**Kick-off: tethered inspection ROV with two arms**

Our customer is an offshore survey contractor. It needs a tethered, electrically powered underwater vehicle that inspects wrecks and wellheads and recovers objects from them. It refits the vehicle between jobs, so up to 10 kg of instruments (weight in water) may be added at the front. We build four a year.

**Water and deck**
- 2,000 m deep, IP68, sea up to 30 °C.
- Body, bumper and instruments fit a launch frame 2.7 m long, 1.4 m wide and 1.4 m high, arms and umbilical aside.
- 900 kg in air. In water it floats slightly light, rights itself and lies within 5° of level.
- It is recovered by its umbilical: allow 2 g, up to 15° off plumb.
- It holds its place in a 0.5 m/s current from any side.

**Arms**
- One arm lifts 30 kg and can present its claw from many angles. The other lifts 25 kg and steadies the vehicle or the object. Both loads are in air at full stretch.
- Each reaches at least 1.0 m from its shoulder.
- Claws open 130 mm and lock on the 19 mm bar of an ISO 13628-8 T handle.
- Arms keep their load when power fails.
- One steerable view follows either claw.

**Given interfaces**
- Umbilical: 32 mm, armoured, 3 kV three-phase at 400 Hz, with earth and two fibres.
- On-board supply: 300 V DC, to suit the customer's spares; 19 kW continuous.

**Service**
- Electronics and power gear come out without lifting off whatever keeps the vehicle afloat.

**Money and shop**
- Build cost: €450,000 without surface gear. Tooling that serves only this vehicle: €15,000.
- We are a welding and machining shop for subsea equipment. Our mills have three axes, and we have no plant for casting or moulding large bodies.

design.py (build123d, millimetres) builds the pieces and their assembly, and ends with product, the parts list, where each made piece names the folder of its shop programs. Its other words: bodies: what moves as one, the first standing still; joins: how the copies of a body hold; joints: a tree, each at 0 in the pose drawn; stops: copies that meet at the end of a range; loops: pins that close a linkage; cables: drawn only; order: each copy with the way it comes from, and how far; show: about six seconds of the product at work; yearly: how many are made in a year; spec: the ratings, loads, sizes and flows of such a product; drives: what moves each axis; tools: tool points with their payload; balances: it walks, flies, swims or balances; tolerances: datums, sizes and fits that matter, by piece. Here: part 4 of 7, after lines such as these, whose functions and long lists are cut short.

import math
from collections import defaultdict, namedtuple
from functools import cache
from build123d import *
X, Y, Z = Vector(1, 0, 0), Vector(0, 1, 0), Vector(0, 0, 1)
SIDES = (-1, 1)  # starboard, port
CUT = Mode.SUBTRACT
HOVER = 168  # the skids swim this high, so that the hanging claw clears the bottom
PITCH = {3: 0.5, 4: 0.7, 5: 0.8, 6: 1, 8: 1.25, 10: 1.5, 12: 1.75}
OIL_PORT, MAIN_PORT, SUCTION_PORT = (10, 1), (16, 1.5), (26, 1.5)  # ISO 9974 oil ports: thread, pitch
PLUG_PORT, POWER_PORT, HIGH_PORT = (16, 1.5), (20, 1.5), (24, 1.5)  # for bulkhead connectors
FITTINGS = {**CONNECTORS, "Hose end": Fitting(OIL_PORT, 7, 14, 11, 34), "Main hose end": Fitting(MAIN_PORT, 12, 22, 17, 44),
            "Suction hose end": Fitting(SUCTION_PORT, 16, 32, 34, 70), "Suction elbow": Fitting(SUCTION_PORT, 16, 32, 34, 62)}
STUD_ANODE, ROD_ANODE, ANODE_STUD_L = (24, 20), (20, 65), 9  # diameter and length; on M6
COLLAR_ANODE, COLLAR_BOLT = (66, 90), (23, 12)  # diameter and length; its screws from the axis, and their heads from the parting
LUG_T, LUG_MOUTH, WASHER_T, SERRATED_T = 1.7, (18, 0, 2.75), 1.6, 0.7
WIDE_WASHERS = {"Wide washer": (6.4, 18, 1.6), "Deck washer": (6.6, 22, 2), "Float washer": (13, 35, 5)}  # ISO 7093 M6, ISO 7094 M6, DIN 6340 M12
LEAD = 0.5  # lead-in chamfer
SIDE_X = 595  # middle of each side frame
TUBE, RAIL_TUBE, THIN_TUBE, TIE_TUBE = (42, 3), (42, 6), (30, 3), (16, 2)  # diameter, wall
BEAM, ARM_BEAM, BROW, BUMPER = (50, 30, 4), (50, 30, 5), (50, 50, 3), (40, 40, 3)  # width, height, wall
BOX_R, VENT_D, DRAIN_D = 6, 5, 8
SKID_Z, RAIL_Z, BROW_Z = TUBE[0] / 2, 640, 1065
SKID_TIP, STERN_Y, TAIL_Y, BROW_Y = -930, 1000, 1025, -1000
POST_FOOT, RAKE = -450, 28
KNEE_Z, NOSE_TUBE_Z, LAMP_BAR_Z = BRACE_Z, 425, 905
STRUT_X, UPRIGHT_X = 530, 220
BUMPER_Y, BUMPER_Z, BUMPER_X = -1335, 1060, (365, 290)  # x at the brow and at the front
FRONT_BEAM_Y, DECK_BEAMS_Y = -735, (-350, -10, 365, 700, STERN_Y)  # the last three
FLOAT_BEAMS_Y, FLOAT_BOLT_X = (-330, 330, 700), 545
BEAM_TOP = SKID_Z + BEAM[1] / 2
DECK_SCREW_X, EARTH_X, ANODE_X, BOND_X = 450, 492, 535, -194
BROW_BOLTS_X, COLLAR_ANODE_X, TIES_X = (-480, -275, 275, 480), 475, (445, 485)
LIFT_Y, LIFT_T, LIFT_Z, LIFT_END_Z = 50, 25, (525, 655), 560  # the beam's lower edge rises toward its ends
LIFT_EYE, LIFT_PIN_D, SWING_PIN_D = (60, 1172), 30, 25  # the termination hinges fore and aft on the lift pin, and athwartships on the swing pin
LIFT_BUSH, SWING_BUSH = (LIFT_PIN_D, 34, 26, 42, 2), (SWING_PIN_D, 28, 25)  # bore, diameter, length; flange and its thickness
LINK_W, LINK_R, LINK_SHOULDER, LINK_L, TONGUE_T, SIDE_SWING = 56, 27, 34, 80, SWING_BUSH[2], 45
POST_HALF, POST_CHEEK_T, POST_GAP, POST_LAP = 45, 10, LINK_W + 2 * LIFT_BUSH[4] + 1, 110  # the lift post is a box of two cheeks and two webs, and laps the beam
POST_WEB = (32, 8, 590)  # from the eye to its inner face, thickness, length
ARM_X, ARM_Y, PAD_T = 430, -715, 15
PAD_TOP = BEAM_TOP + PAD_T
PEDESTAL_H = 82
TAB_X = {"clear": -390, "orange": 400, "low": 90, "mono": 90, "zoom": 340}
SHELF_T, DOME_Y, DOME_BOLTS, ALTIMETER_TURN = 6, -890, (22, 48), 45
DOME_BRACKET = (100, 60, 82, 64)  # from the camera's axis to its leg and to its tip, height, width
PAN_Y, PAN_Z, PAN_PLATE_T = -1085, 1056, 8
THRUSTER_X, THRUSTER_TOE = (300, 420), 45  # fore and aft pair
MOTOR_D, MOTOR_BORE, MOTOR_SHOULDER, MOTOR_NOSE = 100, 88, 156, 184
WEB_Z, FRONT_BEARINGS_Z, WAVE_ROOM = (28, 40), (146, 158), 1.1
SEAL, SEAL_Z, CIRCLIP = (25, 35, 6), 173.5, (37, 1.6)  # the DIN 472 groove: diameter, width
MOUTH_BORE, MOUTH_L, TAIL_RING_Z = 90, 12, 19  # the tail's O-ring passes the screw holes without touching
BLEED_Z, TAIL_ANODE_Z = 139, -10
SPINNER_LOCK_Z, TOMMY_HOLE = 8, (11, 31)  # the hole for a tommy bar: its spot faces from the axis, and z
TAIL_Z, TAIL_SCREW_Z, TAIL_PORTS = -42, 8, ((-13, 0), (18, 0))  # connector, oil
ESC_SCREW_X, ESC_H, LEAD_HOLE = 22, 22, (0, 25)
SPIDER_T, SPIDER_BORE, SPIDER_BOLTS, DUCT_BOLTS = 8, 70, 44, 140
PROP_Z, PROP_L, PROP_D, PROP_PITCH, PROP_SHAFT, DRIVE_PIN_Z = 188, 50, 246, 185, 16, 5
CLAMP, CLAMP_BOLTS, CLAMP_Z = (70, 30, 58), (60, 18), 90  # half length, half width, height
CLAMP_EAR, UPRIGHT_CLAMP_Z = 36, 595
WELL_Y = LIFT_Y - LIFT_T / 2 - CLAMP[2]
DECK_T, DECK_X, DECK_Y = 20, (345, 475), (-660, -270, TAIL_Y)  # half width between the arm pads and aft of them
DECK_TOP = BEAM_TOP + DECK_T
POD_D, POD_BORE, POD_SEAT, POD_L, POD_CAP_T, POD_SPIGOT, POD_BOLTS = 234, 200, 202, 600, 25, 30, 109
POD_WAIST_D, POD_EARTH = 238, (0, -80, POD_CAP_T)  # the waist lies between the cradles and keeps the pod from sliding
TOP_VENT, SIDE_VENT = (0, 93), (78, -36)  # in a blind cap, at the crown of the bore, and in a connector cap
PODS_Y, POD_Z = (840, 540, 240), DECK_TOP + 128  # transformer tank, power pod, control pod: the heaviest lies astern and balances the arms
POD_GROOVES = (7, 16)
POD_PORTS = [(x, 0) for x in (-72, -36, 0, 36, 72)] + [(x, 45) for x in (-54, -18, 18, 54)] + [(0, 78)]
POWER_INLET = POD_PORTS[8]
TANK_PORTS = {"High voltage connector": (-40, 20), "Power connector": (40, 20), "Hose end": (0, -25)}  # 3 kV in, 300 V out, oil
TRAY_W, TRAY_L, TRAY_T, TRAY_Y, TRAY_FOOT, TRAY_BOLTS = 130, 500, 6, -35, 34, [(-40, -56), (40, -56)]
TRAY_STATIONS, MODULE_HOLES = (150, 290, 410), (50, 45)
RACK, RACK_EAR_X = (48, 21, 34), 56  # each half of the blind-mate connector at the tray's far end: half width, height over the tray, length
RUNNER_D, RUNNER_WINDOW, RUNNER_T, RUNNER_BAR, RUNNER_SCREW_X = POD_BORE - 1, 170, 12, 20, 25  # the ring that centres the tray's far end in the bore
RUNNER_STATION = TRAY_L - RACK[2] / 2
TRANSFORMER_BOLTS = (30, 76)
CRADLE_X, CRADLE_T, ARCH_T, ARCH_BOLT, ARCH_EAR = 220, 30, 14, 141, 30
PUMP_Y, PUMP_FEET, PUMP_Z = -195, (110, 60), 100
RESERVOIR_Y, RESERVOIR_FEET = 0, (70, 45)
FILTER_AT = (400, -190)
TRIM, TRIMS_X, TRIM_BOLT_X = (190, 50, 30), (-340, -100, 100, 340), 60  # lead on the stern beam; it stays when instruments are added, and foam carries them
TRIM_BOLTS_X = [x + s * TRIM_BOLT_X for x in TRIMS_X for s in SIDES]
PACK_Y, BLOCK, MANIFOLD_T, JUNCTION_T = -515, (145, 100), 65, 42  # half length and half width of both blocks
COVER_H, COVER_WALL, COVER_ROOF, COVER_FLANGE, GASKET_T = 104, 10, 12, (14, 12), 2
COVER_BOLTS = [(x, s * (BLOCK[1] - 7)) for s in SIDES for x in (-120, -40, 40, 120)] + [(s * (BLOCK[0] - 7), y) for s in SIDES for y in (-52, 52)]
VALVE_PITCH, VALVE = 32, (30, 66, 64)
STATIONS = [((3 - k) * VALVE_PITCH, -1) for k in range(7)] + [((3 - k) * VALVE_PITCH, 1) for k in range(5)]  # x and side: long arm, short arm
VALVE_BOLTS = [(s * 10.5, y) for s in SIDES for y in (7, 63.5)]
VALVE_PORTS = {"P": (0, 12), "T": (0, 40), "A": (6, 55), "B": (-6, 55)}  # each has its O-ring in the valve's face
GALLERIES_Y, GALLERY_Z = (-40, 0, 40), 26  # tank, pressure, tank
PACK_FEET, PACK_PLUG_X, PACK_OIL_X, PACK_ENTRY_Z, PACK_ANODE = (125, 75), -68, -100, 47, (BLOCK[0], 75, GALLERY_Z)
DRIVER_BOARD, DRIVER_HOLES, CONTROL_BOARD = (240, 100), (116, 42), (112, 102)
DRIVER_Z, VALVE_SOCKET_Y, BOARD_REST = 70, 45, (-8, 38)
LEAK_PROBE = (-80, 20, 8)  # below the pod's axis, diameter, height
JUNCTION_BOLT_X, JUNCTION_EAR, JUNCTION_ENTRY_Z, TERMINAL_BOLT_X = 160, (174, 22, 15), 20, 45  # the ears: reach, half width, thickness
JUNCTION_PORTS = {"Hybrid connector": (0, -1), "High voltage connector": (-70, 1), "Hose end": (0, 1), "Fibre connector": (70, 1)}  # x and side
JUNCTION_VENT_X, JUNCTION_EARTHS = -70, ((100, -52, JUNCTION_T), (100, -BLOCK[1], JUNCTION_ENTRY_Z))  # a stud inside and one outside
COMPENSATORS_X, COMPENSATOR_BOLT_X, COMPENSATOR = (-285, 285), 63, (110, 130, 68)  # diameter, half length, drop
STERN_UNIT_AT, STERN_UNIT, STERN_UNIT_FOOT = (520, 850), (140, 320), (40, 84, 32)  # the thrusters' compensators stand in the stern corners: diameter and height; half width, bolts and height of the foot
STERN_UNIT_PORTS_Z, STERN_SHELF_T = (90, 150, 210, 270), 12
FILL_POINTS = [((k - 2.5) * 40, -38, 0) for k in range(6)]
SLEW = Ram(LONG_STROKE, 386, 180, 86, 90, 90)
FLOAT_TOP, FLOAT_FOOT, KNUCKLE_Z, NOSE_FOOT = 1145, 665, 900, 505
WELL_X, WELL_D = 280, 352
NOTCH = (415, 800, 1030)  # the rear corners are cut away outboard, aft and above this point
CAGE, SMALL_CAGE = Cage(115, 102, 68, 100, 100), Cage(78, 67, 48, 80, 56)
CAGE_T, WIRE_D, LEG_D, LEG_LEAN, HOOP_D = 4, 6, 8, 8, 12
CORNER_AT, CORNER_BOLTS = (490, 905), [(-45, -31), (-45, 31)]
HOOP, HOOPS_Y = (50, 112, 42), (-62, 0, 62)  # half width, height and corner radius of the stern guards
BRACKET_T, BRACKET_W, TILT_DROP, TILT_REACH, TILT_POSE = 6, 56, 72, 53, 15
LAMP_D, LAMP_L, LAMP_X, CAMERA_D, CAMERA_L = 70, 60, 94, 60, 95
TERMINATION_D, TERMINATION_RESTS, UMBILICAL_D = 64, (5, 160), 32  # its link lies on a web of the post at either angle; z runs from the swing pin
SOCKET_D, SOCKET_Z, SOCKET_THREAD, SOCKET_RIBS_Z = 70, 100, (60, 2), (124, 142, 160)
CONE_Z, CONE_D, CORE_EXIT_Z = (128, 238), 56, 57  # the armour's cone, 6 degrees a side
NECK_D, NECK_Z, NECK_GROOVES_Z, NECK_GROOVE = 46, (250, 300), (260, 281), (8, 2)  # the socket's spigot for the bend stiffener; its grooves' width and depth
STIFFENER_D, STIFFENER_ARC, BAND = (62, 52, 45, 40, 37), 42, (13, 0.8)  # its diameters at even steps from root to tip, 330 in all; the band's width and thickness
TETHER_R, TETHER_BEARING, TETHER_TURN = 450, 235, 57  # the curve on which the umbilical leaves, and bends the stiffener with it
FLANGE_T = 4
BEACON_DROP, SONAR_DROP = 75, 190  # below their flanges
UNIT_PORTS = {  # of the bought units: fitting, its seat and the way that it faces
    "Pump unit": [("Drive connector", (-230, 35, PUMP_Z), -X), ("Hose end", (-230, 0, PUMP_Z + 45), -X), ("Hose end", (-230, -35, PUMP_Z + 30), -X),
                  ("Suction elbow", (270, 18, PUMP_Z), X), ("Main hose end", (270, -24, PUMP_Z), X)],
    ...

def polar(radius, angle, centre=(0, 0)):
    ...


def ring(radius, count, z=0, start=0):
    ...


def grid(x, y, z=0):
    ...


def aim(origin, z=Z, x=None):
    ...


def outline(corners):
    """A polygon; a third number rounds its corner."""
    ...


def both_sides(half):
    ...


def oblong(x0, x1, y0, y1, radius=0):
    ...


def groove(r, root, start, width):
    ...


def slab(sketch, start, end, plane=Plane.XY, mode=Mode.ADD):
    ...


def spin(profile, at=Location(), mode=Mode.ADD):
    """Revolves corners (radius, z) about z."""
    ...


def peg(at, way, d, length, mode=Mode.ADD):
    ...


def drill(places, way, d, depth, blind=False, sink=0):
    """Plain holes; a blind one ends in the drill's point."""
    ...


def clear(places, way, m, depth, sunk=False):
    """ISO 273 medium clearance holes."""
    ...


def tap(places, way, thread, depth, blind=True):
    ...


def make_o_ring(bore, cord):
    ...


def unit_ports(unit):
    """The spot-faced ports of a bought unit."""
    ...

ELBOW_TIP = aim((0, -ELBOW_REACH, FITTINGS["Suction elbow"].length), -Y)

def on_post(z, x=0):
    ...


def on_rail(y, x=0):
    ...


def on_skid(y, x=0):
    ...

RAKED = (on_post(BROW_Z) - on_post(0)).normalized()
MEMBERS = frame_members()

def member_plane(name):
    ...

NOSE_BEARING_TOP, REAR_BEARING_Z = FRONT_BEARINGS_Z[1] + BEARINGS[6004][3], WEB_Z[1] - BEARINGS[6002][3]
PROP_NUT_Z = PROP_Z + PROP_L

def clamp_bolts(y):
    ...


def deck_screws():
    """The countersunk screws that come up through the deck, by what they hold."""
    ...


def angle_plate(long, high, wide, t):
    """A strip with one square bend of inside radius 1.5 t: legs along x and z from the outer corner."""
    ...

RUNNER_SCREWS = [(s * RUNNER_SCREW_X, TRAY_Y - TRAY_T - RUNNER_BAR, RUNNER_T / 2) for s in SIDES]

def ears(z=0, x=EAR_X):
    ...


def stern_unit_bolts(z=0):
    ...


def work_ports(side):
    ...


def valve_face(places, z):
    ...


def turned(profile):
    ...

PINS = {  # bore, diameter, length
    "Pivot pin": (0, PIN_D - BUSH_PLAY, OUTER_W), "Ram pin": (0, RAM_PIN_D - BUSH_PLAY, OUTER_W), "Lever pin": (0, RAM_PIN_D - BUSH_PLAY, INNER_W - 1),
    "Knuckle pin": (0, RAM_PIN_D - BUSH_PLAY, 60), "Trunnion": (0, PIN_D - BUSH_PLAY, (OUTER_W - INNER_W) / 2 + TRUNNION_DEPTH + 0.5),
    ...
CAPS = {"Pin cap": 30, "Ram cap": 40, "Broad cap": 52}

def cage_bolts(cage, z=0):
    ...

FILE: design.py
@cache
def make_lamp_plate():
    with BuildPart() as plate:
        slab(oblong(-LAMP_X - 30, LAMP_X + 30, -13, 13, 10), 0, BRACKET_T)
        clear([(centre + x, 0, 0) for centre in (-LAMP_X, 0, LAMP_X) for x, _, _ in ears()], Z, 6, BRACKET_T)
    return plate.part


def instrument_bolts(cage, z=0):
    return ring(cage.body_d / 2 + 8, 4, z, start=15)


def leg_length(cage):
    return (cage.height - CAGE_T - WIRE_D) / math.cos(math.radians(LEG_LEAN))


def cage_legs(cage):
    """They lean in from the base to the ring."""
    places = []
    for top in map(Vector, ring(cage.ring_r, 4, cage.height - WIRE_D, start=60)):
        tangent = Z.cross(top).normalized()
        rising = Z.rotate(Axis((0, 0, 0), tangent), -LEG_LEAN)
        places.append(aim(top - rising * leg_length(cage), tangent, rising))
    return places


def cage_base(cage):
    with BuildPart() as base:
        peg((0, 0, 0), Z, 2 * cage.base_r, CAGE_T)
        drill([(0, 0, 0)], Z, cage.body_d + 1, CAGE_T)
        clear(cage_bolts(cage), Z, 6, CAGE_T)
        tap(instrument_bolts(cage), Z, 4, CAGE_T, blind=False)
    return base.part


@cache
def make_cage_base():
    return cage_base(CAGE)


@cache
def make_small_cage_base():
    return cage_base(SMALL_CAGE)


@cache
def make_cage_ring():
    return make_o_ring(2 * CAGE.ring_r - WIRE_D, WIRE_D)


@cache
def make_small_cage_ring():
    return make_o_ring(2 * SMALL_CAGE.ring_r - WIRE_D, WIRE_D)


def cage_leg(cage):
    with BuildPart() as leg:
        peg((-LEG_D, 0, 0), X, LEG_D, leg_length(cage) + 2 * LEG_D)
        for x, keep in ((0, Keep.TOP), (leg_length(cage), Keep.BOTTOM)):
            split(bisect_by=Plane((x, 0, 0), z_dir=polar(1, LEG_LEAN)), keep=keep)
    return leg.part


@cache
def make_cage_leg():
    return cage_leg(CAGE)


@cache
def make_small_cage_leg():
    return cage_leg(SMALL_CAGE)


def instrument(name, cage, below, above):
    """A housing that hangs through the brow by its flange."""
    r = cage.body_d / 2
    with BuildPart() as body:
        spin([(0, -below), (r, -below, 8), (r, 0), (r + 13, 0), (r + 13, FLANGE_T), (r, FLANGE_T), (r, above), (0, above)])
        clear(instrument_bolts(cage), Z, 4, FLANGE_T)
        unit_ports(name)
    return body.part


def boot(d, start, end, radius):
    return turned([(0, start), (d / 2, start), (d / 2, end, radius), (0, end)])


@cache
def make_beacon():
    return instrument("Beacon", CAGE, BEACON_DROP, 42)


@cache
def make_beacon_head():
    return boot(CAGE.body_d + 6, 42, 88, 10)


@cache
def make_sonar():
    return instrument("Sonar", CAGE, SONAR_DROP, 30)


@cache
def make_sonar_head():
    return boot(CAGE.body_d + 4, 30, 86, 8)


@cache
def make_flasher():
    return instrument("Flasher", SMALL_CAGE, 180, 16)


@cache
def make_flasher_glass():
    return boot(40, 16, 62, 15)


@cache
def make_corner_bracket():
    """Lines the floor and the inner wall of a stern notch."""
    centre = CORNER_AT[0] - NOTCH[0]
    with BuildPart() as bracket:
        angle_plate(centre + 58, FLOAT_TOP - NOTCH[2], 160, CAGE_T)
        clear([(centre + x, y, 0) for x, y in CORNER_BOLTS], Z, 6, CAGE_T)
        tap([(centre, s * 32, 0) for s in SIDES], Z, 4, CAGE_T, blind=False)
    return bracket.part


@cache
def make_corner_hoop():
    half, high, radius = HOOP
    with BuildPart() as hoop:
        with BuildLine(Plane.XZ) as path:
            FilletPolyline((-half, 0), (-half, high), (half, high), (half, 0), radius=radius)
        with BuildSketch(), Locations((-half, 0)):
            Circle(HOOP_D / 2)
        sweep(path=path.line)
    return hoop.part


@cache
def make_pinger():
    with BuildPart() as pinger:
        spin([(0, 0), (38, 0), (38, FLANGE_T), (26, FLANGE_T), (26, 85, 14), (0, 85)])
        clear([(0, s * 32, 0) for s in SIDES], Z, 4, FLANGE_T)
    return pinger.part


SOCKET_R, THROAT_R, SOCKET_LOCK_Z = SOCKET_THREAD[0] / 2, UMBILICAL_D / 2 + 0.5, SOCKET_Z + 13
TERMINATION = [(0, -32), (20, -32), (TERMINATION_D / 2, -20), (TERMINATION_D / 2, SOCKET_Z), (SOCKET_R - 1.5, SOCKET_Z), (SOCKET_R - 1.5, SOCKET_Z + 4.15), (SOCKET_R, SOCKET_Z + 4.15),
               (SOCKET_R, CONE_Z[0] - 3.5), (SOCKET_R - 1.5, CONE_Z[0] - 2), (18, CONE_Z[0] - 2), (18, CORE_EXIT_Z - 18), (0, CORE_EXIT_Z - 18)]
ARMOUR_SOCKET = [(SOCKET_R, SOCKET_Z), (SOCKET_D / 2 - 2, SOCKET_Z), (SOCKET_D / 2, SOCKET_Z + 6), *[p for z in SOCKET_RIBS_Z for p in groove(SOCKET_D / 2, SOCKET_D / 2 - 1.5, z, 5)],
                 (SOCKET_D / 2, 180), (STIFFENER_D[0] / 2, NECK_Z[0]), (NECK_D / 2, NECK_Z[0], 2),
                 *[p for z in NECK_GROOVES_Z for p in groove(NECK_D / 2, NECK_D / 2 - NECK_GROOVE[1], z, NECK_GROOVE[0])], (NECK_D / 2, NECK_Z[1] - 4), (NECK_D / 2 - 2, NECK_Z[1]),
                 (THROAT_R + 3, NECK_Z[1]), (THROAT_R, NECK_Z[1] - 25, 350), (THROAT_R, CONE_Z[1]), (CONE_D / 2, CONE_Z[0]),  # the throat opens in a bell mouth
                 (SOCKET_R + 0.25, CONE_Z[0]), (SOCKET_R + 0.25, CONE_Z[0] - 5), (SOCKET_R, CONE_Z[0] - 5)]
CLEVIS_HALF, CLEVIS_DEPTH, CLEVIS_FLAT = PINS["Swing pin"][2] / 2, 26, 30


def link_nose():
    """Its two flanks meet the floor of the fork at each end of the side swing."""
    swing = math.radians(SIDE_SWING)
    apex = LINK_L + CLEVIS_DEPTH / math.cos(swing)
    corner = apex - LINK_W * math.tan(swing)
    return outline([(-LINK_W, -LINK_L), (LINK_W, -LINK_L), (LINK_W, corner), (0, apex, CLEVIS_DEPTH + 3), (-LINK_W, corner)])


@cache
def link_blank():
    with BuildPart() as link:
        slab(outline(both_sides([(LINK_R, 0), (LINK_R, LINK_SHOULDER), (TONGUE_T / 2, LINK_SHOULDER, 8.5), (TONGUE_T / 2, LINK_L + CLEVIS_DEPTH)])), -LINK_W / 2, LINK_W / 2, Plane.YZ)
        peg((-LINK_W / 2, 0, 0), X, 2 * LINK_R, LINK_W)
        for s in SIDES:
            drill([(s * LINK_W / 2, 0, 0)], X * -s, LIFT_BUSH[1], LINK_W, sink=LIFT_BUSH[1] + 2 * LEAD)
    return link.part


@cache
def make_lift_link():
    """The cardan link between post and fork: the lift pin lies along x, and the swing pin along y."""
    with BuildPart() as link:
        add(link_blank())
        slab(link_nose(), -LINK_W, LINK_W, Plane.XZ, Mode.INTERSECT)
        drill([(0, TONGUE_T / 2, LINK_L)], -Y, SWING_BUSH[1], TONGUE_T, sink=SWING_BUSH[1] + 2 * LEAD)
    return link.part


@cache
def make_termination():
    """The fork that screws into the armour socket. The swing pin lies along y, and the umbilical's core leaves to port, over the hawse."""
    with BuildPart() as fork:
        spin(TERMINATION, Rot(0, 0, 45))
        slab(oblong(-40, 40, -TONGUE_T / 2 - 0.5, TONGUE_T / 2 + 0.5), -60, CLEVIS_DEPTH, mode=CUT)
        for s in SIDES:
            slab(oblong(-40, 40, *sorted((s * CLEVIS_HALF, s * 60))), -60, CLEVIS_FLAT, mode=CUT)
        drill([(0, -40, 0)], Y, SWING_PIN_D, 80)
        drill([(40, 0, CORE_EXIT_Z)], -X, 26, 40)
    return fork.part


@cache
def make_armour_socket():
    """The armour's wires are broomed out in its cone and potted; the load wedges them tighter."""
    with BuildPart() as socket:
        spin(ARMOUR_SOCKET)
        for x, y, z in ring(SOCKET_D / 2, 4, SOCKET_LOCK_Z, 45):
            tap([(x, y, z)], (-x, -y, 0), 6, 8, blind=False)
    return socket.part


@cache
def make_potting_cone():
    """Resin round the umbilical; the broomed wires in it are not drawn"""
    return turned([(UMBILICAL_D / 2, CONE_Z[0]), (CONE_D / 2, CONE_Z[0]), (THROAT_R, CONE_Z[1]), (UMBILICAL_D / 2, CONE_Z[1])])


@cache
def make_bend_restrictor():
    """A straight cone as sold, drawn as the umbilical bends it. Its cuff is stretched over the socket's spigot, and two beads lie in the grooves."""
    bore, (start, end), (wide, deep) = NECK_D / 2 - 0.2, NECK_Z, NECK_GROOVE
    root, curve = Plane.XY.offset(end), Axis((TETHER_R, 0, end), Y)
    sections = [Face(Wire.make_circle(d / 2, root)).rotate(curve, STIFFENER_ARC * k / (len(STIFFENER_D) - 1)) for k, d in enumerate(STIFFENER_D)]
    with BuildPart() as stiffener:
        loft(sections)
        revolve(Face(Wire.make_circle(THROAT_R, root)).rotate(curve, -1), curve, STIFFENER_ARC + 2, mode=CUT)
        spin([(bore + 2.5, start), (bore, start + 2.5), *[p for z in NECK_GROOVES_Z for p in groove(bore, NECK_D / 2 - deep, z + 0.3, wide - 0.6)], (bore, end),
              (STIFFENER_D[0] / 2 + 0.3, end), (STIFFENER_D[0] / 2 + 0.3, start)])
    return stiffener.part


@cache
def make_band_clamp():
    """Drawn tight, 0.3 into the stiffener's cuff."""
    (wide, thick), r = BAND, STIFFENER_D[0] / 2
    with BuildPart() as band:
        spin([(r, -wide / 2), (r + thick, -wide / 2), (r + thick, wide / 2), (r, wide / 2)])
        slab(oblong(-7, 7, -r - 4, -r - 0.4, 1), -wide / 2 - 1, wide / 2 + 1)
    return band.part


# ---------------------------------------------------------------- Assembly
PIECES, PLACES, BODIES = {}, defaultdict(list), defaultdict(list, frame=[])
JOINS, JOINTS, LOOPS, DRIVES, TOOLS, CABLES, FLOWS, ENDS = [], [], [], [], [], [], [], {}
STAINLESS, ALLOY, SHEET_ALLOY = "stainless steel 316", "aluminium 6061-T6", "aluminium 5052-H32"
GREY, NAVY, BLACK, BLUE_BLACK, BRIGHT, BLACKENED = "#76879a paint", "#2a3550 paint", "#1b1d2b anodised", "#262a4d anodised", "stainless steel", "blackened steel"


def made(material, finish, *names, **more):
    for name in names:
        PIECES[name] = {"folder": name.lower().replace(" ", "_"), "material": material, "finish": finish, **more}


def bought(name, sold_as, material, finish, grams, tapped=(), **more):
    ports = [threads([seat], -way, FITTINGS[fitting].thread, FITTINGS[fitting].stud + 2)[0] for fitting, seat, way in UNIT_PORTS.get(name, ())]
    PIECES[name] = {"bought": sold_as, "material": material, "finish": finish, "grams": grams, "threads": [*tapped, *ports], **more}


def threads(places, way, thread, depth, male=False):
    m, pitch = thread if isinstance(thread, tuple) else (thread, PITCH[thread])
    return [{"male": male, "d": m, "pitch": pitch, "from": list(p), "to": list(Vector(p) + way * depth)} for p in places]


def stud(thread, length):
    return threads([(0, 0, 0)], -Z, thread, length, True)


class Bench:
    """One subassembly: its place in the vehicle, the body that it moves with, and its steps of assembly."""

    def __init__(self, place, body="frame", steps=None):
        self.place, self.body, self.steps = place, body, [] if steps is None else steps

    def at(self, place=Location(), body=None):
        """The same subassembly, measured from another place."""
        return Bench(self.place * place, body or self.body, self.steps)

    def aside(self, place=Location(), body=None):
        """A subassembly that is built on its own, and fitted afterwards."""
        return Bench(self.place * place, body or self.body)

    def point(self, p=(0, 0, 0)):
        return list((self.place * Pos(Vector(p))).position)

    def way(self, v):
        return list(Vector(self.point(Vector(v).normalized())) - self.place.position)

    def copy(self, piece, at=Location(), **joins):
        PLACES[piece].append(self.place * at)
        name = f"{piece}-{len(PLACES[piece])}"
        BODIES[self.body].append(name)
        for kind, others in joins.items():
            JOINS.extend([name, other, kind] for other in ([others] if isinstance(others, str) else others))
        return name

    def step(self, names, way, travel):
        """way: where it comes from, or a list of straight moves from its place outward."""
        move = {"path": [list(Vector(self.way(v)) * v.length) for v in way]} if isinstance(way, list) else {"from": self.way(way), "travel": travel}
        self.steps.append({"put": names, **move} if self.steps else {"put": names})
        return names

    def put(self, piece, at=Location(), way=Z, travel=100, **joins):
        return self.step([self.copy(piece, at, **joins)], way, travel)[0]

    def screw(self, piece, places, way, travel=45, **joins):
        """Screws, fittings and the like, with their heads toward way."""
        return self.step([self.copy(piece, aim(p, way), **joins) for p in places], way, travel)

    def washered(self, washer, screw, places, way, travel=45):
        thickness = WIDE_WASHERS[washer][2] if washer in WIDE_WASHERS else {"Washer M6": WASHER_T, "Serrated washer": SERRATED_T}[washer]
        self.screw(washer, places, way, 5)
        self.screw(screw, [Vector(p) + way * thickness for p in places], way, travel)

    def form(self, piece, how, at=Location(), **joins):
        """What is poured or tied where it stays."""
        self.steps.append({"put": [self.copy(piece, at, **joins)], "in_place": how})

    def plug(self, fitting, places, way):
        """Screws connectors or hose ends in, and gives their tips, from which the lead leaves along z."""
        self.screw(fitting, places, way, 20)
        return [self.at(aim(p, way) * (ELBOW_TIP if fitting == "Suction elbow" else Pos(0, 0, FITTINGS[fitting].length))) for p in places]

    def earth_stud(self, at, leaves, screw, out=Z):
        """Screws a lug on to bare metal, and gives the tip from which its wire leaves."""
        seat = self.at(aim(at, out, leaves))
        for piece, z in (("Ring terminal", 0), ("Spring lock washer", LUG_T), (screw, LUG_T + WASHER_T)):
            seat.put(piece, Pos(0, 0, z), travel=35)
        return seat.at(aim(LUG_MOUTH, X))

    def unit(self, pieces, way=Z, travel=100, spare=None):
        """Fits a bought unit, with its connectors and hose ends screwed in beforehand; a vent valve shuts a spare port."""
        bench = self.aside()
        bench.step([bench.copy(piece) if piece in PIECES else piece for piece in pieces], way, travel)
        tips = [bench.screw("Vent valve", [seat], out) if k == spare else bench.plug(fitting, [seat], out)[0] for k, (fitting, seat, out) in enumerate(UNIT_PORTS[pieces[0]])]
        self.fit(bench, way, travel)
        return tips

    def fit(self, other, way, travel=100):
        name = "with " + next(step["put"][0] for step in other.steps if "put" in step).lstrip("@")
        self.steps.append({"group": name, "steps": other.steps})
        self.step(["@" + name], way, travel)

    def joint(self, name, on, axis=Z, span=None, kind="hinge", at=(0, 0, 0), **more):
        JOINTS.append({"name": name, "type": kind, "on": on.body, "moves": self.body, "at": self.point(at), "axis": self.way(axis), **({"range": list(span)} if span else {}), **more})


def drive(joint, by, rated, peak, speed, **more):
    DRIVES.append({"joint": joint, "by": list(by), "rated": rated, "peak": peak, "speed": speed, **more})


rov = Bench(Pos(0, 0, HOVER))
# Each connector, hose end and plug comes with its own face seal, which is not drawn
for name, sold_as, grams in (
        ("Mini connector", "keyed wet-mate bulkhead connector M10x1 with plug, 8 poles, 50 V 5 A", 24),
        ("Signal connector", "keyed wet-mate bulkhead connector M16x1.5 with plug, 12 poles, 50 V 5 A", 85),
        ("Fibre connector", "keyed optical bulkhead connector M16x1.5 with plug, two single-mode fibres", 80),
        ("Supply connector", "keyed bulkhead connector M16x1.5 with plug, 2 poles, 50 V 30 A", 95),
        ("Drive connector", "keyed bulkhead connector M16x1.5 with plug, 2 poles and earth for 600 V 25 A, 2 bus poles", 110),
        ("Power connector", "keyed bulkhead connector M20x1.5 with plug, 2 poles and earth, 600 V 100 A", 170),
        ("High voltage connector", "keyed bulkhead connector M24x1.5 with plug, 3 phases and earth, 3.6 kV 10 A", 230),
        ("Hybrid connector", "keyed electro-optical bulkhead connector M24x1.5 with plug, 3 phases and earth for 3.6 kV 10 A, two single-mode fibres", 270)):
    bought(name, f"{sold_as}, 300 bar", STAINLESS, "black plastic", grams, stud(*FITTINGS[name][:2]))
bought("Hose end", "stud adaptor M10x1 with swivel-nut hose fitting, DN3, 400 bar", STAINLESS, BRIGHT, 32, stud(*FITTINGS["Hose end"][:2]))
bought("Main hose end", "stud adaptor M16x1.5 with swivel-nut hose fitting, DN8, 350 bar", STAINLESS, BRIGHT, 95, stud(*FITTINGS["Main hose end"][:2]))
bought("Suction hose end", "stud adaptor M26x1.5 with swivel-nut hose fitting, DN19", STAINLESS, BRIGHT, 260, stud(*FITTINGS["Suction hose end"][:2]))
bought("Suction elbow", "stud adaptor M26x1.5 with swivel-nut 90 degree hose fitting, DN19", STAINLESS, BRIGHT, 320, stud(*FITTINGS["Suction elbow"][:2]))
bought("Banjo", "banjo hose fitting M10x1, DN3, 400 bar", STAINLESS, BRIGHT, 24, stud(OIL_PORT, 7))
bought("Gallery plug", "screw plug DIN 908 M16x1.5 with seal", STAINLESS, BRIGHT, 24, stud(MAIN_PORT, 12))
bought("Vent valve", "subsea pressure relief and bleed valve M10x1, 1.5 bar, 300 bar from outside", STAINLESS, BRIGHT, 20, stud(OIL_PORT, 8))
bought("Bleed screw", "sealing screw M6 x 8 with O-ring under the head", STAINLESS, BRIGHT, 4, stud(6, 8))
bought("Stud anode", "zinc button anode 24 x 16 on an M6 stud", "zinc", "zinc", 55, stud(6, ANODE_STUD_L))
bought("Rod anode", "zinc pencil anode 20 x 60 on an M6 stud", "zinc", "zinc", 130, stud(6, ANODE_STUD_L))
bought("Ring terminal", "bare ring terminal 6 mm2, M6", "copper, tinned", "tin", 2.1)
bought("Spring lock washer", "spring lock washer M6, DIN 127 B, 6.1 x 11.8 x 1.6", STAINLESS, BRIGHT, 0.9)
bought("Serrated washer", "serrated lock washer M6, DIN 6798 A, 6.4 x 11 x 0.7", STAINLESS, BRIGHT, 0.4)
bought("Wide washer", "large washer ISO 7093 M6, A4", STAINLESS, BRIGHT, 3)
bought("Deck washer", "extra large washer ISO 7094 M6, A4", STAINLESS, BRIGHT, 5.5)
bought("Float washer", "thick washer DIN 6340 M12, 13 x 35 x 5, A4", STAINLESS, BRIGHT, 33)


made(STAINLESS, GREY, *MEMBERS, "Upper rail", "Gusset", "Rail gusset", "Lift beam", "Lift post", "Post web", "Arm pad", "Anchor boss", "Thruster pad", "Lamp tab", "Nose shelf", "Stern shelf", "Pan plate", "Fill panel")
made(STAINLESS, NAVY, "Dome bracket", "Brow bar", "Brow cap", "Bumper arm", "Bumper bar")
TABS = {  # where each tab's foot stands; its lamp or camera looks along z
    **{k: aim(on_post(LAMP_BAR_Z, TAB_X[k]) - Z * THIN_TUBE[0] / 2, -Y, -X) for k in ("clear", "orange")},
    **{k: aim(on_post(LAMP_BAR_Z, TAB_X[k]) + Z * THIN_TUBE[0] / 2, -Y, X) for k in ("mono", "zoom")},
    "low": aim((TAB_X["low"], FRONT_BEAM_Y, BEAM_TOP), -Y, X)}
SHELF_AT = Pos(0, DOME_Y, NOSE_TUBE_Z + THIN_TUBE[0] / 2)
DOME_AT = SHELF_AT * Pos(0, 0, SHELF_T + DOME_BRACKET[2])
PAN_AT = Pos(0, PAN_Y, PAN_Z)
FILL_AT = aim(on_rail(FLOAT_BEAMS_Y[2]) - Z * BEAM[1] / 2, Y, -X)
PEDESTALS = {  # the top of each pedestal, and the way that its thruster blows
    f"{end} {side}": (on_rail(y, s * x) - Z * BEAM[1] / 2, Vector(*polar(1, 90 - s * toe), 0))
    for end, y, x, toe in (("fore", FLOAT_BEAMS_Y[0], THRUSTER_X[0], THRUSTER_TOE), ("aft", FLOAT_BEAMS_Y[2], THRUSTER_X[1], -THRUSTER_TOE))
    for s, side in zip(SIDES, ("starboard", "port"))}


def weld_member(bench, name, way, to, at=Location(), travel=80):
    return bench.put(name, at * member_plane(name).location, way, travel, weld=to)


def weld_side(bench):
    """One side frame, TIG welded flat in its jig."""
    skid = weld_member(bench, "Skid", Z, [])
    stern = weld_member(bench, "Stern post", Z, skid)
    aft = weld_member(bench, "Aft post", Z, skid)
    tie = weld_member(bench, "Tie", -Y, aft)
    mid = weld_member(bench, "Mid post", -Y, [skid, tie], travel=760)
    rail = bench.put("Upper rail", Pos(on_rail(TAIL_Y)), weld=[stern, aft, mid])
    web = bench.put("Rail gusset", aim(on_rail(LIFT_Y), X, Y), -Y - Z * 0.3, 60, weld=[rail, aft])
    gusset = bench.put("Gusset", aim((0, POST_FOOT, 0), X, Y), -Y + Z * 0.3, weld=[skid, mid])
    post = weld_member(bench, "Front post", -Y + Z * 0.3, [skid, rail, gusset], travel=150)
    weld_member(bench, "Brace", -Y + Z * 0.5, [skid, post], travel=150)
    return {"skid": skid, "rail": rail, "web": web, "post": post}


def weld_post(beam):
    """The box is welded on the bench; then both its eyes are drilled and reamed in line."""
    post = rov.aside(Pos(0, *LIFT_EYE))
    starboard, webs = post.put("Lift post", aim((-POST_GAP / 2 - POST_CHEEK_T, 0, 0), X, Y), weld=beam), []
    for s, angle in zip((1, -1), map(math.radians, TERMINATION_RESTS)):
        rest = (POST_WEB[0] * math.sin(angle) - LINK_R) / abs(math.cos(angle))
        webs.append(post.put("Post web", aim((0, s * POST_WEB[0], rest), Y * s, X * -s), X, weld=starboard))
    post.put("Lift post", aim((POST_GAP / 2, 0, 0), X, Y), X, weld=[beam, *webs])
    return post


def weld_frame():
    port_side = rov.aside(Pos(SIDE_X, 0, 0))
    starboard, port = weld_side(rov.at(Pos(-SIDE_X, 0, 0))), weld_side(port_side)
    across = lambda name, at, on: weld_member(rov, name, X, [starboard[on], port[on]], at)
    front = across("Front beam", Pos(on_skid(FRONT_BEAM_Y)), "skid")
    deck = [across("Stern beam" if y == STERN_Y else "Deck beam", Pos(on_skid(y)), "skid") for y in DECK_BEAMS_Y]
    upper = [across(name, Pos(on_rail(y)), "rail") for name, y in zip(("Dipped beam", "Gear beam", "Float beam"), FLOAT_BEAMS_Y)]
    for beam, y in zip(upper, FLOAT_BEAMS_Y):
        for s in SIDES:
            weld_member(rov, "Crush tube", Z, beam, Pos(on_rail(y, s * FLOAT_BOLT_X)), 40)
    across("Cross tube", Pos(on_rail(STERN_Y)), "rail")
    nose, lamp_bar = [across("Cross tube", Pos(on_post(z)) * Rot(90 + RAKE, 0, 0), "post") for z in (NOSE_TUBE_Z, LAMP_BAR_Z)]
    lift = rov.put("Lift beam", aim((0, LIFT_Y + LIFT_T / 2, RAIL_Z), -Y, X), X, weld=[side[on] for side in (starboard, port) for on in ("rail", "web")])
    rov.fit(port_side, X, 100)
    rov.fit(weld_post(lift), Z, POST_LAP + 30)
    for s, side in zip(SIDES, (starboard, port)):
        knee = weld_member(rov, "Knee", X * -s, side["post"], Pos(on_post(KNEE_Z)) * Rot(90 + RAKE, 90 + 90 * s, 0))
        weld_member(rov, "Strut", -Y, [front, knee], Pos(s * STRUT_X, 0, 0))
        bearer = weld_member(rov, "Pad bearer", -Z, [front, deck[0]], Pos(s * ARM_X, 0, 0))
        pad = rov.put("Arm pad", Pos(s * ARM_X, ARM_Y, BEAM_TOP), Z, 40, weld=[front, deck[0], bearer])
        rov.put("Anchor boss", Pos(s * ARM_X, ARM_Y + SLEW.far, PAD_TOP), weld=pad)
        rov.put("Stern shelf", Pos(s * STERN_UNIT_AT[0], STERN_UNIT_AT[1], BEAM_TOP - BOX_R - STERN_SHELF_T), Z, 40, weld=deck[-2:])
    uprights = [weld_member(rov, "Upright", RAKED, lamp_bar, Pos(s * UPRIGHT_X, 0, 0)) for s in SIDES]
    brow = weld_member(rov, "Brow bar", Z, [starboard["post"], port["post"], *uprights])
    for s in SIDES:
        rov.put("Brow cap", aim((s * MEMBERS["Brow bar"].b.X, BROW_Y, BROW_Z), X * s, Y), X * s, weld=brow)
    arms = [weld_member(rov, "Bumper arm", -Y, brow, Pos(0, 0, BUMPER_Z) * Rot(0, turn, 0)) for turn in (0, 180)]
    weld_member(rov, "Bumper bar", -Y, arms, Pos(0, 0, BUMPER_Z))
    rov.put("Pan plate", PAN_AT, -Z, 40, weld=brow)
    shelf = rov.put("Nose shelf", SHELF_AT, weld=nose)
    rov.put("Dome bracket", DOME_AT * aim((0, DOME_BRACKET[0], 0), -Z, -Y), weld=shelf)
    rov.put("Fill panel", FILL_AT, -Z, weld=upper[2])
    for name, at in TABS.items():
        rov.put("Lamp tab", at, Y, 60, weld=front if name == "low" else lamp_bar)
    for name, (top, blows) in PEDESTALS.items():
        pedestal = weld_member(rov, "Pedestal", -Z, upper[0 if "fore" in name else 2], Pos(top))
        rov.put("Thruster pad", aim(top - Z * (PEDESTAL_H + PAD_T), Z, Z.cross(blows)), -Z, weld=pedestal)


weld_frame()


made(ALLOY, BLACK, "Thruster housing", "Thruster tail", "Bearing web", "Duct spider", "Saddle", "Saddle cap")
made(ALLOY, BLACK, "Spinner", threads=threads([(0, 0, 0)], Z, 12, 18))
made(STAINLESS, BRIGHT, "Thruster shaft", threads=threads([(0, 0, PROP_NUT_Z)], Z, 12, 16, True))
made("acetal (POM)", "black plastic", "Duct")
made("aluminium A356", BLACK, "Propeller")
THRUSTER_MOTOR = "frameless brushless motor 85 x 80, 300 V 1900 W, 12 N m in oil, Hall sensors"
bought("Thruster stator", THRUSTER_MOTOR, "laminated silicon steel", "copper", 1650)
bought("Thruster rotor", THRUSTER_MOTOR, "steel with neodymium magnets", "nickel", 1400)
bought("Thruster drive", "pressure-tolerant brushless servo drive module 400 V 15 A, RS-485", "aluminium", "green", 70)
bought("Shaft seal", "rotary pressure shaft seal 25 x 35 x 6 with dust lip, fkm, 5 bar", "rubber FKM", "black rubber", 5)
bought("Seal sleeve", "ceramic shaft sleeve 20 x 25 x 18, ground", "zirconia ceramic", "white plastic", 19)
bought("Seal circlip", "bore circlip DIN 472 35 x 1.5, groove 37 x 1.6", "stainless spring steel", BRIGHT, 3.3, flexible=True)
bought("Wave washer", "wave spring washer for bearing 6201, 31.6 x 26.4 x 0.4, 50 N", "spring steel", "steel", 0.8, flexible=True)


def press_bearing(spindle, fixed, size, z, shaft, way, **joins):
    spindle.step([fixed.copy(f"Outer ring {size}", Pos(0, 0, z), **joins), spindle.copy(f"Inner ring {size}", Pos(0, 0, z), press=shaft)], way, 110)

def fit_thruster(name, clamp_at, blows, pad_way, pad_t, way_in, turn=0):
    """pad_way points from the thruster's axis to the face that it is bolted on. The motor is turned in its clamp so that a key reaches the bleed screw."""
    mount = rov.at(aim(clamp_at - blows * CLAMP_Z, blows, pad_way.cross(blows)))
    unit = mount.aside(Rot(0, 0, turn))
    spindle, turning = unit.aside(body=f"{name} propeller"), unit.at(body=f"{name} propeller")
    shaft = spindle.put("Thruster shaft")
    rotor = spindle.put("Thruster rotor", way=-Z, travel=120, glue=shaft)
    housing = unit.put("Thruster housing")
    for z in FRONT_BEARINGS_Z:  # this pair takes the thrust both ways; the rear bearing floats on its wave washer
        press_bearing(spindle, unit, 6004, z, shaft, Z, glue=housing)
    press_bearing(spindle, unit, 6002, REAR_BEARING_Z, shaft, -Z)
    stator = unit.put("Thruster stator", way=-Z, travel=160, glue=housing)
    unit.fit(spindle, -Z, 280)
    rear = unit.aside()
    rear.put("Bearing web")
    rear.put("Wave washer", Pos(0, 0, REAR_BEARING_Z - WAVE_ROOM), Z, 20)
    rear.put("Thruster drive", Pos(0, 0, WEB_Z[0] - ESC_H), -Z)
    rear.screw("Cap screw M4x30", [(s * ESC_SCREW_X, 0, WEB_Z[0] - ESC_H) for s in SIDES], -Z)
    unit.fit(rear, -Z, 60)
    tail = unit.aside()
    tail.put("Thruster tail")
    tail.put("O ring 83x3", Pos(0, 0, TAIL_RING_Z + 2.1), Z, 20)
    ENDS[name] = [unit, *tail.plug("Drive connector", [(*TAIL_PORTS[0], TAIL_Z)], -Z), *tail.plug("Hose end", [(*TAIL_PORTS[1], TAIL_Z)], -Z)]
    unit.fit(tail, -Z, 60)
    for x, y, z in ring(MOTOR_D / 2, 3, TAIL_SCREW_Z, 30):
        unit.screw("Sunk screw M5x12", [(x, y, z)], (x, y, 0))
    unit.screw("Bleed screw", [(0, MOTOR_D / 2 - 1, BLEED_Z)], Y)
    turning.put("Seal sleeve", Pos(0, 0, NOSE_BEARING_TOP), glue=shaft)
    unit.put("Shaft seal", Pos(0, 0, SEAL_Z), press=housing)
    unit.put("Seal circlip", Pos(0, 0, SEAL_Z + SEAL[2]))
    turning.put("Dowel 5x36", aim((0, -18, PROP_Z + DRIVE_PIN_Z), Y), Y, 40, press=shaft)
    nozzle = unit.aside(Pos(0, 0, MOTOR_SHOULDER))
    nozzle.put("Duct", Pos(0, 0, SPIDER_T))
    nozzle.put("Duct spider", way=-Z)
    nozzle.screw("Cap screw M5x25", ring(DUCT_BOLTS, 4, 0, 45), -Z)
    unit.fit(nozzle, Z, 120)
    unit.screw("Cap screw M5x16", ring(SPIDER_BOLTS, 4, MOTOR_SHOULDER + SPIDER_T, 45), Z)
    turning.put("Propeller", Pos(0, 0, PROP_Z))
    turning.put("Spinner", Pos(0, 0, PROP_NUT_Z))
    turning.screw("Set screw M5x16", [(22, 0, PROP_NUT_Z + SPINNER_LOCK_Z)], X, 20)
    foot = unit.at(Pos(0, 0, CLAMP_Z) * Rot(0, 0, -turn))
    foot.put("Saddle", way=Y, clamp=housing)
    foot.put("Saddle cap", Rot(0, 0, 180), -Y, clamp=housing)
    foot.screw("Cap screw M8x55", clamp_bolts(-CLAMP_EAR), -Y, 60)
    rov.fit(unit, way_in)
    mount.at(Pos(0, 0, CLAMP_Z)).screw(f"Cap screw M8x{pad_t + 15}", clamp_bolts(CLAMP[2] + pad_t), Y)
    mount.at(Rot(0, 0, turn)).screw("Stud anode", [(0, 1 - MOTOR_D / 2, TAIL_ANODE_Z)], -Y)
    turning.joint(f"{name} thruster", rov)
    drive(f"{name} thruster", (stator, rotor), 12, 24, 9000)


for name, (top, blows) in PEDESTALS.items():
    fit_thruster(name, top - Z * (PEDESTAL_H + PAD_T + CLAMP[2]), blows, Z, PAD_T, [-Z * 150, Y * (1300 - top.Y)])
for s, side in zip(SIDES, ("starboard", "port")):
    fit_thruster(f"vertical {side}", Vector(s * WELL_X, WELL_Y, UPRIGHT_CLAMP_Z), Z, Y, LIFT_T, [Z * 800], 180)


made("HDPE", "black plastic", "Deck", "Cradle", "Pod arch")
made(ALLOY, "#3c465c anodised", "Pod tube", "Blind cap", "Connector cap", "Power cap", "Tank cap")
made(ALLOY, BLACK, "Manifold", "Junction base")
made(SHEET_ALLOY, BLACK, "Pod tray")  # anodised, it radiates the heat of its modules to the tube
made("acetal (POM)", "white plastic", "Tray runner")
made("acrylic", "clear", "Clear cover")
made("rubber NBR", "black rubber", "Cover gasket")
made("FR4", "green", "Control board", "Valve board")
bought("Fuse block", "DC distribution block with contactor and eight fuses, one of them ahead of the contactor, 300 V 80 A", "PA6", "grey plastic", 900)
bought("Converter", "DC converter 300 V to 24 V, 600 W", "aluminium", "aluminium", 950)
bought("Multiplexer", "fibre multiplexer, four video and six serial channels, 24 V 10 W", "aluminium", "aluminium", 400)
bought("Heading sensor", "compass and rate gyro module, 24 V 2 W", "aluminium", "orange paint", 250)
bought("Transformer", "oil-immersed three-phase transformer 3000 V 400 Hz with rectifier, 300 V DC 25 kW", "laminated silicon steel", "copper", 52000)
bought("Depth sensor", "digital pressure transmitter 250 bar, 0.002% resolution, RS-485, M16x1.5", STAINLESS, BRIGHT, 90, stud(PLUG_PORT, 12))
bought("Rack socket", "blind-mate rack connector 60 poles, socket with bracket", "PA6", "grey plastic", 110)
bought("Rack plug", "blind-mate rack connector 60 poles, floating plug", "PA6", "grey plastic", 115)
bought("Pump unit", "subsea hydraulic power unit 300 V 6500 W, pressure-compensated pump with relief valve, 15 l/min at 210 bar", "aluminium", BLACK, 42000, threads(grid(*PUMP_FEET), Z, 8, 20))
bought("Reservoir", "compensated oil reservoir 4 l with level sensor, filled", "aluminium", BLACK, 9000, threads(grid(*RESERVOIR_FEET), Z, 8, 20))
bought("Oil filter", "in-line oil filter 10 micron, 250 bar", "aluminium", BLACK, 1500, threads(ears(), Z, 8, 20))
bought("Compensator", "spring oil compensator 1.2 l, 0.7 bar, filled", "acetal", "#22345e plastic", 3000)
bought("Stern compensator", "upright spring oil compensator 2 l, 0.7 bar, filled", "acetal", "#22345e plastic", 5200)
bought("Trim weight", "lead trim weight 3.1 kg with two steel sleeves", "lead", "dark grey paint", 3100)
bought("Terminal block", "high-voltage terminal block 3.3 kV with fibre splice holder", "PA6", "grey plastic", 190)
bought("Valve stack", "miniature proportional 4/3 valve 24 V 8 W on two pilot checks and two adjustable relief valves, 210 bar", "steel", "zinc steel", 650)
bought("Board rest", "adhesive rubber bumper 10 x 6", "rubber NBR", "black rubber", 1)
bought("Leak probe", "adhesive water detector with two electrodes", "PA6", "white plastic", 3)
bought("Flange bolt M6x50", "hex flange bolt M6 x 50, A4, DIN 6921, threaded to the head", STAINLESS, BRIGHT, 14, stud(6, 50))
bought("Anode", "zinc disc anode 50 mm", "zinc", "zinc", 330)
bought("Collar anode", "half of a zinc collar anode for 30 mm tube", "zinc", "zinc", 790, threads([(-COLLAR_BOLT[0], 1, 0)], Y, 6, 19))
bought("Fill coupling", "quick coupling nipple M10x1 with hose tail", STAINLESS, BRIGHT, 45, stud(OIL_PORT, 6))


def sealed_cap(bench, piece):
    cap = bench.put(piece)
    for z in POD_GROOVES:
        bench.put("O ring 196x3.5", Pos(0, 0, -z - 4.15 / 2), -Z, 30)
    return cap


def fit_board(bench, board, holes, height):
    bench.screw(f"Standoff M3x{height}", grid(*holes), Z)
    bench.put(board, Pos(0, 0, height))
    bench.screw("Cap screw M3x8", grid(*holes, height + 1.6), Z)


POD_CONNECTORS = {  # by port; the others are signal connectors
    "power pod": {0: "Supply connector", **dict.fromkeys((2, 3, 4, 5, 6, 7, 9), "Drive connector"), POD_PORTS.index(POWER_INLET): "Power connector"},
    "control pod": {4: "Supply connector", 8: "Fibre connector"}, "control pod, far cap": {}}


def fit_connectors(cap, name, ports):
    ENDS[name] = [cap.plug(POD_CONNECTORS[name].get(k, "Signal connector"), [(*p, POD_CAP_T)], Z)[0] for k, p in enumerate(ports)]


def fit_tray(head, modules):
    head.put("Pod tray", aim((0, TRAY_Y, -POD_SPIGOT), -Y, -Z), -Z)
    head.screw("Cap screw M6x16", [(*p, -POD_SPIGOT - TRAY_T) for p in TRAY_BOLTS], -Z)
    for module, station in zip(modules, TRAY_STATIONS):
        seat = head.at(aim((0, TRAY_Y, -POD_SPIGOT - station), Y, X))
        if module == "Control board":
            fit_board(seat, module, MODULE_HOLES, 10)
        else:
            seat.put(module)
            seat.screw("Cap screw M3x8", grid(*MODULE_HOLES, 4), Z)


def build_pod(name, y, side, near_cap, modules=(), far_cap="Blind cap"):
    """A pressure housing across the vehicle; z points out of the cap that carries its contents."""
    pod = rov.aside(aim((side * POD_L / 2, y, POD_Z), X * side, Y * side))
    pod.put("Pod tube", Pos(0, 0, -POD_L))
    far = aim((0, 0, -POD_L), -Z, -X)
    foot, head = pod.aside(far), pod.aside()
    sealed_cap(foot, far_cap)
    lid = sealed_cap(head, near_cap)
    if modules:
        head.put("Leak probe", aim((0, LEAK_PROBE[0], -POD_SPIGOT), -Z), -Z, glue=lid)
        fit_connectors(head, name, POD_PORTS if far_cap == "Blind cap" else POD_PORTS[:-1])
        fit_tray(head, modules)
    else:
        ENDS[name] = [head.plug(fitting, [(*p, POD_CAP_T)], Z)[0] for fitting, p in TANK_PORTS.items()]
        head.put("Transformer", aim((0, 0, -POD_SPIGOT), -Z, X), -Z)
        head.screw("Cap screw M8x25", grid(*TRANSFORMER_BOLTS, -POD_SPIGOT - 10), -Z)
    if far_cap == "Blind cap":
        earthed, other = head, foot
        foot.screw("Vent valve", [(*TOP_VENT, POD_CAP_T)], Z)
    else:  # the far cap's wires end in the rack connector, so that either cap comes off alone
        earthed, other = foot, head
        fit_connectors(foot, f"{name}, far cap", POD_PORTS)
        foot.put("Rack socket", Pos(0, 0, -POD_SPIGOT), -Z)
        foot.screw("Cap screw M6x16", [(*p, -POD_SPIGOT - TRAY_T) for p in TRAY_BOLTS], -Z)
        head.put("Rack plug", Pos(0, 0, -POD_SPIGOT - TRAY_L), Y)
        head.screw("Cap screw M3x8", [(s * RACK_EAR_X, TRAY_Y + 4, RACK[2] / 2 - POD_SPIGOT - TRAY_L) for s in SIDES], Y)
        head.screw("Depth sensor", [(*POD_PORTS[-1], POD_CAP_T)], Z)
        for cap in (foot, head):
            cap.screw("Vent valve", [(*SIDE_VENT, POD_CAP_T)], Z)
    if modules:
        runner = head.at(Pos(0, 0, -POD_SPIGOT - RUNNER_STATION - RUNNER_T / 2))
        runner.put("Tray runner", way=-Z, travel=40)
        runner.screw("Cap screw M4x25", RUNNER_SCREWS, -Y)
    ENDS[f"{name} earth"] = [earthed.earth_stud(POD_EARTH, X, "Cap screw M6x16")]
    other.screw("Stud anode", [POD_EARTH], Z)
    for cap, end in ((foot, pod.at(far)), (head, pod)):
        end.fit(cap, Z, POD_L)
        end.washered("Serrated washer", "Cap screw M6x40", ring(POD_BOLTS, 4, POD_CAP_T, 45), Z)  # their teeth cut the anodising, and bond the caps to the tube
    ENDS[f"in the {name}"] = pod
    return pod


def close_block(bench, top):
    bench.put("Cover gasket", Pos(0, 0, top), travel=120)
    cover = bench.at(Pos(0, 0, top + GASKET_T - 0.3))  # squeezes the gasket by 15%
    cover.put("Clear cover", travel=120)
    cover.washered("Washer M6", "Cap screw M6x25", [(*p, COVER_FLANGE[1]) for p in COVER_BOLTS], Z)
    cover.screw("Vent valve", [(0, 0, COVER_H)], Z)


def build_valve_pack():
    pack = ENDS["in the valve pack"] = rov.aside(aim((0, PACK_Y, DECK_TOP), Z, -Y))
    pack.put("Manifold")
    pack.screw("Gallery plug", [(BLOCK[0], y, GALLERY_Z) for y in GALLERIES_Y], X)
    pack.screw("Stud anode", [PACK_ANODE], X)
    ENDS["galleries"] = pack.plug("Main hose end", [(-BLOCK[0], y, GALLERY_Z) for y in GALLERIES_Y], -X)
    for s, arm in zip(SIDES, ("long", "short")):
        ENDS[f"{arm} valves"] = pack.plug("Hose end", work_ports(s), Y * s)
    ENDS["valve pack"] = [pack.plug(fitting, [(x, BLOCK[1], PACK_ENTRY_Z)], Y)[0] for fitting, x in (("Signal connector", PACK_PLUG_X), ("Hose end", PACK_OIL_X))]
    stacks = pack.step([pack.copy("Valve stack", aim((x, 0, MANIFOLD_T), Z, X * s)) for x, s in STATIONS], Z, 80)
    pack.screw("Cap screw M4x70", valve_face(VALVE_BOLTS, MANIFOLD_T + VALVE[2]), Z, 80)
    pack.step([pack.copy("Board rest", Pos(x + s * BOARD_REST[0], s * BOARD_REST[1], MANIFOLD_T + VALVE[2]), glue=stack) for (x, s), stack in zip(STATIONS, stacks)], Z, 20)
    fit_board(pack.at(Pos(0, 0, MANIFOLD_T)), "Valve board", DRIVER_HOLES, DRIVER_Z)
    close_block(pack, MANIFOLD_T)
    for line, y in zip("TP", GALLERIES_Y):  # between the hose and the farthest valve
        ends = [pack.point((FITTINGS["Main hose end"].stud + 8 - BLOCK[0], y, GALLERY_Z)), pack.point(valve_face([VALVE_PORTS[line]], MANIFOLD_T - 3)[0])]
        FLOWS.append({"of": "hydraulic oil", "bar": 210, "bore": 3, **dict(zip(("in", "out"), ends if line == "P" else ends[::-1]))})
    return pack


def fit_overhead_gear():
    """All of it is bolted from below, and comes down with the float in place."""
    under, from_astern = on_rail(FLOAT_BEAMS_Y[1]) - Z * BEAM[1] / 2, [-Z * 330, Y * 900]
    box = ENDS["in the junction box"] = rov.aside(aim(under, -Z, -X))
    box.put("Junction base")
    ENDS["junction box"] = [box.plug(fitting, [(x, s * BLOCK[1], JUNCTION_ENTRY_Z)], Y * s)[0] for fitting, (x, s) in JUNCTION_PORTS.items()]
    box.screw("Vent valve", [(JUNCTION_VENT_X, -BLOCK[1], JUNCTION_ENTRY_Z)], -Y)  # it hangs cover down, so this one bleeds it and the cover's drains it
    ENDS["earth core"] = box.earth_stud(JUNCTION_EARTHS[0], -X, "Cap screw M6x16")
    ENDS["junction box earth"] = [box.earth_stud(JUNCTION_EARTHS[1], X, "Cap screw M6x16", -Y)]
    box.put("Terminal block", Pos(0, 0, JUNCTION_T))
    box.screw("Cap screw M4x30", ears(JUNCTION_T + 22, TERMINAL_BOLT_X), Z)
    close_block(box, JUNCTION_T)
    rov.fit(box, from_astern)
    beam = rov.at(Pos(under))
    beam.screw("Hex bolt M8x45", ears(-JUNCTION_EAR[2], JUNCTION_BOLT_X), -Z, 60)
    ENDS["junction box earth"].append(beam.earth_stud((BOND_X, 0, 0), -Y, "Cap screw M6x30", -Z))
    for k, x in enumerate(COMPENSATORS_X, 2):
        lug = beam.at(Pos(x, 0, 0))
        ENDS[f"compensator {k}"] = lug.unit(["Compensator"], from_astern, spare=k)
        lug.screw("Hex bolt M8x45", ears(-JUNCTION_EAR[2], COMPENSATOR_BOLT_X), -Z, 60)
    rov.at(FILL_AT * Pos(0, 0, SHELF_T)).screw("Fill coupling", FILL_POINTS, Z)


def fit_deck():
    """The deck is loaded on trestles and slid in from astern."""
    sled, screws = rov.aside(Pos(0, 0, BEAM_TOP)), deck_screws()
    on_deck = sled.at(Pos(0, 0, DECK_T))
    sled.put("Deck")
    on_deck.step([on_deck.copy("Cradle", aim((s * CRADLE_X - CRADLE_T / 2, PODS_Y[1], POD_Z - DECK_TOP), X, Y)) for s in SIDES], Z, 250)
    sled.screw("Sunk screw M8x40", screws["cradles"], -Z)
    ENDS["pump"] = on_deck.at(Pos(0, PUMP_Y, 0)).unit(["Pump unit"], Z, 250)
    ENDS["reservoir"] = on_deck.at(Pos(0, RESERVOIR_Y, 0)).unit(["Reservoir"], Z, 250)
    ENDS["return filter"], ENDS["pressure filter"] = [on_deck.at(Pos(s * FILTER_AT[0], FILTER_AT[1], 0)).unit(["Oil filter"], Z, 250) for s in SIDES]
    sled.fit(build_valve_pack(), Z, 250)
    sled.screw("Sunk screw M8x35", [p for key in ("pump", "reservoir", "filters", "valve pack") for p in screws[key]], -Z)
    pods = (("transformer tank", 1, "Tank cap"), ("power pod", -1, "Power cap", ("Fuse block", "Converter")),
            ("control pod", -1, "Connector cap", ("Control board", "Multiplexer", "Heading sensor"), "Connector cap"))
    for k, (y, (name, *contents)) in enumerate(zip(PODS_Y, pods), 1):
        sled.fit(build_pod(name, y, *contents), Z, 250)
        for s in SIDES:
            arch = sled.at(aim((s * CRADLE_X - CRADLE_T / 2, y, POD_Z - BEAM_TOP), X, Y))
            arch.put("Pod arch", way=Y, travel=150, clamp=f"Pod tube-{k}")
            arch.screw("Flange bolt M6x50", [(t * ARCH_BOLT, ARCH_EAR, CRADLE_T / 2) for t in SIDES], Y, 60)
    rov.fit(sled, Y, 1750)
    rov.washered("Deck washer", "Hex bolt M6x50", [(s * DECK_SCREW_X, y, DECK_TOP) for s in SIDES for y in DECK_BEAMS_Y[1:]], Z, 55)
    rov.step([rov.copy("Trim weight", Pos(x, STERN_Y, DECK_TOP)) for x in TRIMS_X], Y, 60)
    rov.screw("Hex bolt M8x80", [(x, STERN_Y, DECK_TOP + TRIM[2]) for x in TRIM_BOLTS_X], Z, 85)
    for (name, *_), x, y, leaves in zip(pods, (EARTH_X, -ANODE_X, ANODE_X), (STERN_Y, DECK_BEAMS_Y[2], DECK_BEAMS_Y[2]), (-Y, Y, -Y)):
        ENDS[f"{name} earth"].append(rov.earth_stud((x, y, BEAM_TOP), leaves, "Cap screw M6x30"))
    anodes = [Vector(s * ANODE_X, y, BEAM_TOP) for s in SIDES for y in (*DECK_BEAMS_Y[1::2], STERN_Y)]
    rov.screw("Anode", anodes, Z)
    rov.screw("Hex bolt M6x45", [p + Z * 15 for p in anodes], Z, 60)
    for s, k in zip(SIDES, (1, 4)):
        corner = rov.at(Pos(s * STERN_UNIT_AT[0], STERN_UNIT_AT[1], BEAM_TOP - BOX_R))
        ENDS[f"compensator {k}"] = corner.unit(["Stern compensator"], [Z * 30, X * s * 200], spare=len(STERN_UNIT_PORTS_Z))
        corner.screw("Cap screw M8x25", stern_unit_bolts(14), Z, 30)
        halves = [rov.at(aim(on_post(NOSE_TUBE_Z, s * COLLAR_ANODE_X), X, Y * t)) for t in SIDES]
        for half in halves:
            half.put("Collar anode", way=Y, travel=30, clamp="Cross tube-2")
        for half in halves:
            half.screw("Cap screw M6x25", [(*COLLAR_BOLT, 0)], Y)


fit_overhead_gear()
fit_deck()


HANDED_PLATES = ("Long turret cheek", "Short turret cheek", "Elbow cheek", "Forearm cheek")
made(ALLOY, BLACK, "Turret hub", "Truss plate", "Boom plate", "Forearm head", "Wrist housing", "Wrist retainer", "Arm spacer", "Cheek spacer",
     "Wrist cap", *HANDED_PLATES, *[f"Mirrored {name.lower()}" for name in HANDED_PLATES])
made(ALLOY, BLUE_BLACK, "Forearm barrel", "Forearm shell", "Wrist knuckle", "Wrist barrel")
made(STAINLESS, BRIGHT, "Knuckle pin", "Trunnion", "Pin sleeve")
made(STAINLESS, BRIGHT, "Kingpost", "Pivot pin", "Ram pin", "Lever pin", "Slew pin", "Finger pin", "Pin collar", "Inner tie", "Outer tie", *CAPS)
made(STAINLESS, BLACKENED, "Finger", "Claw plate")
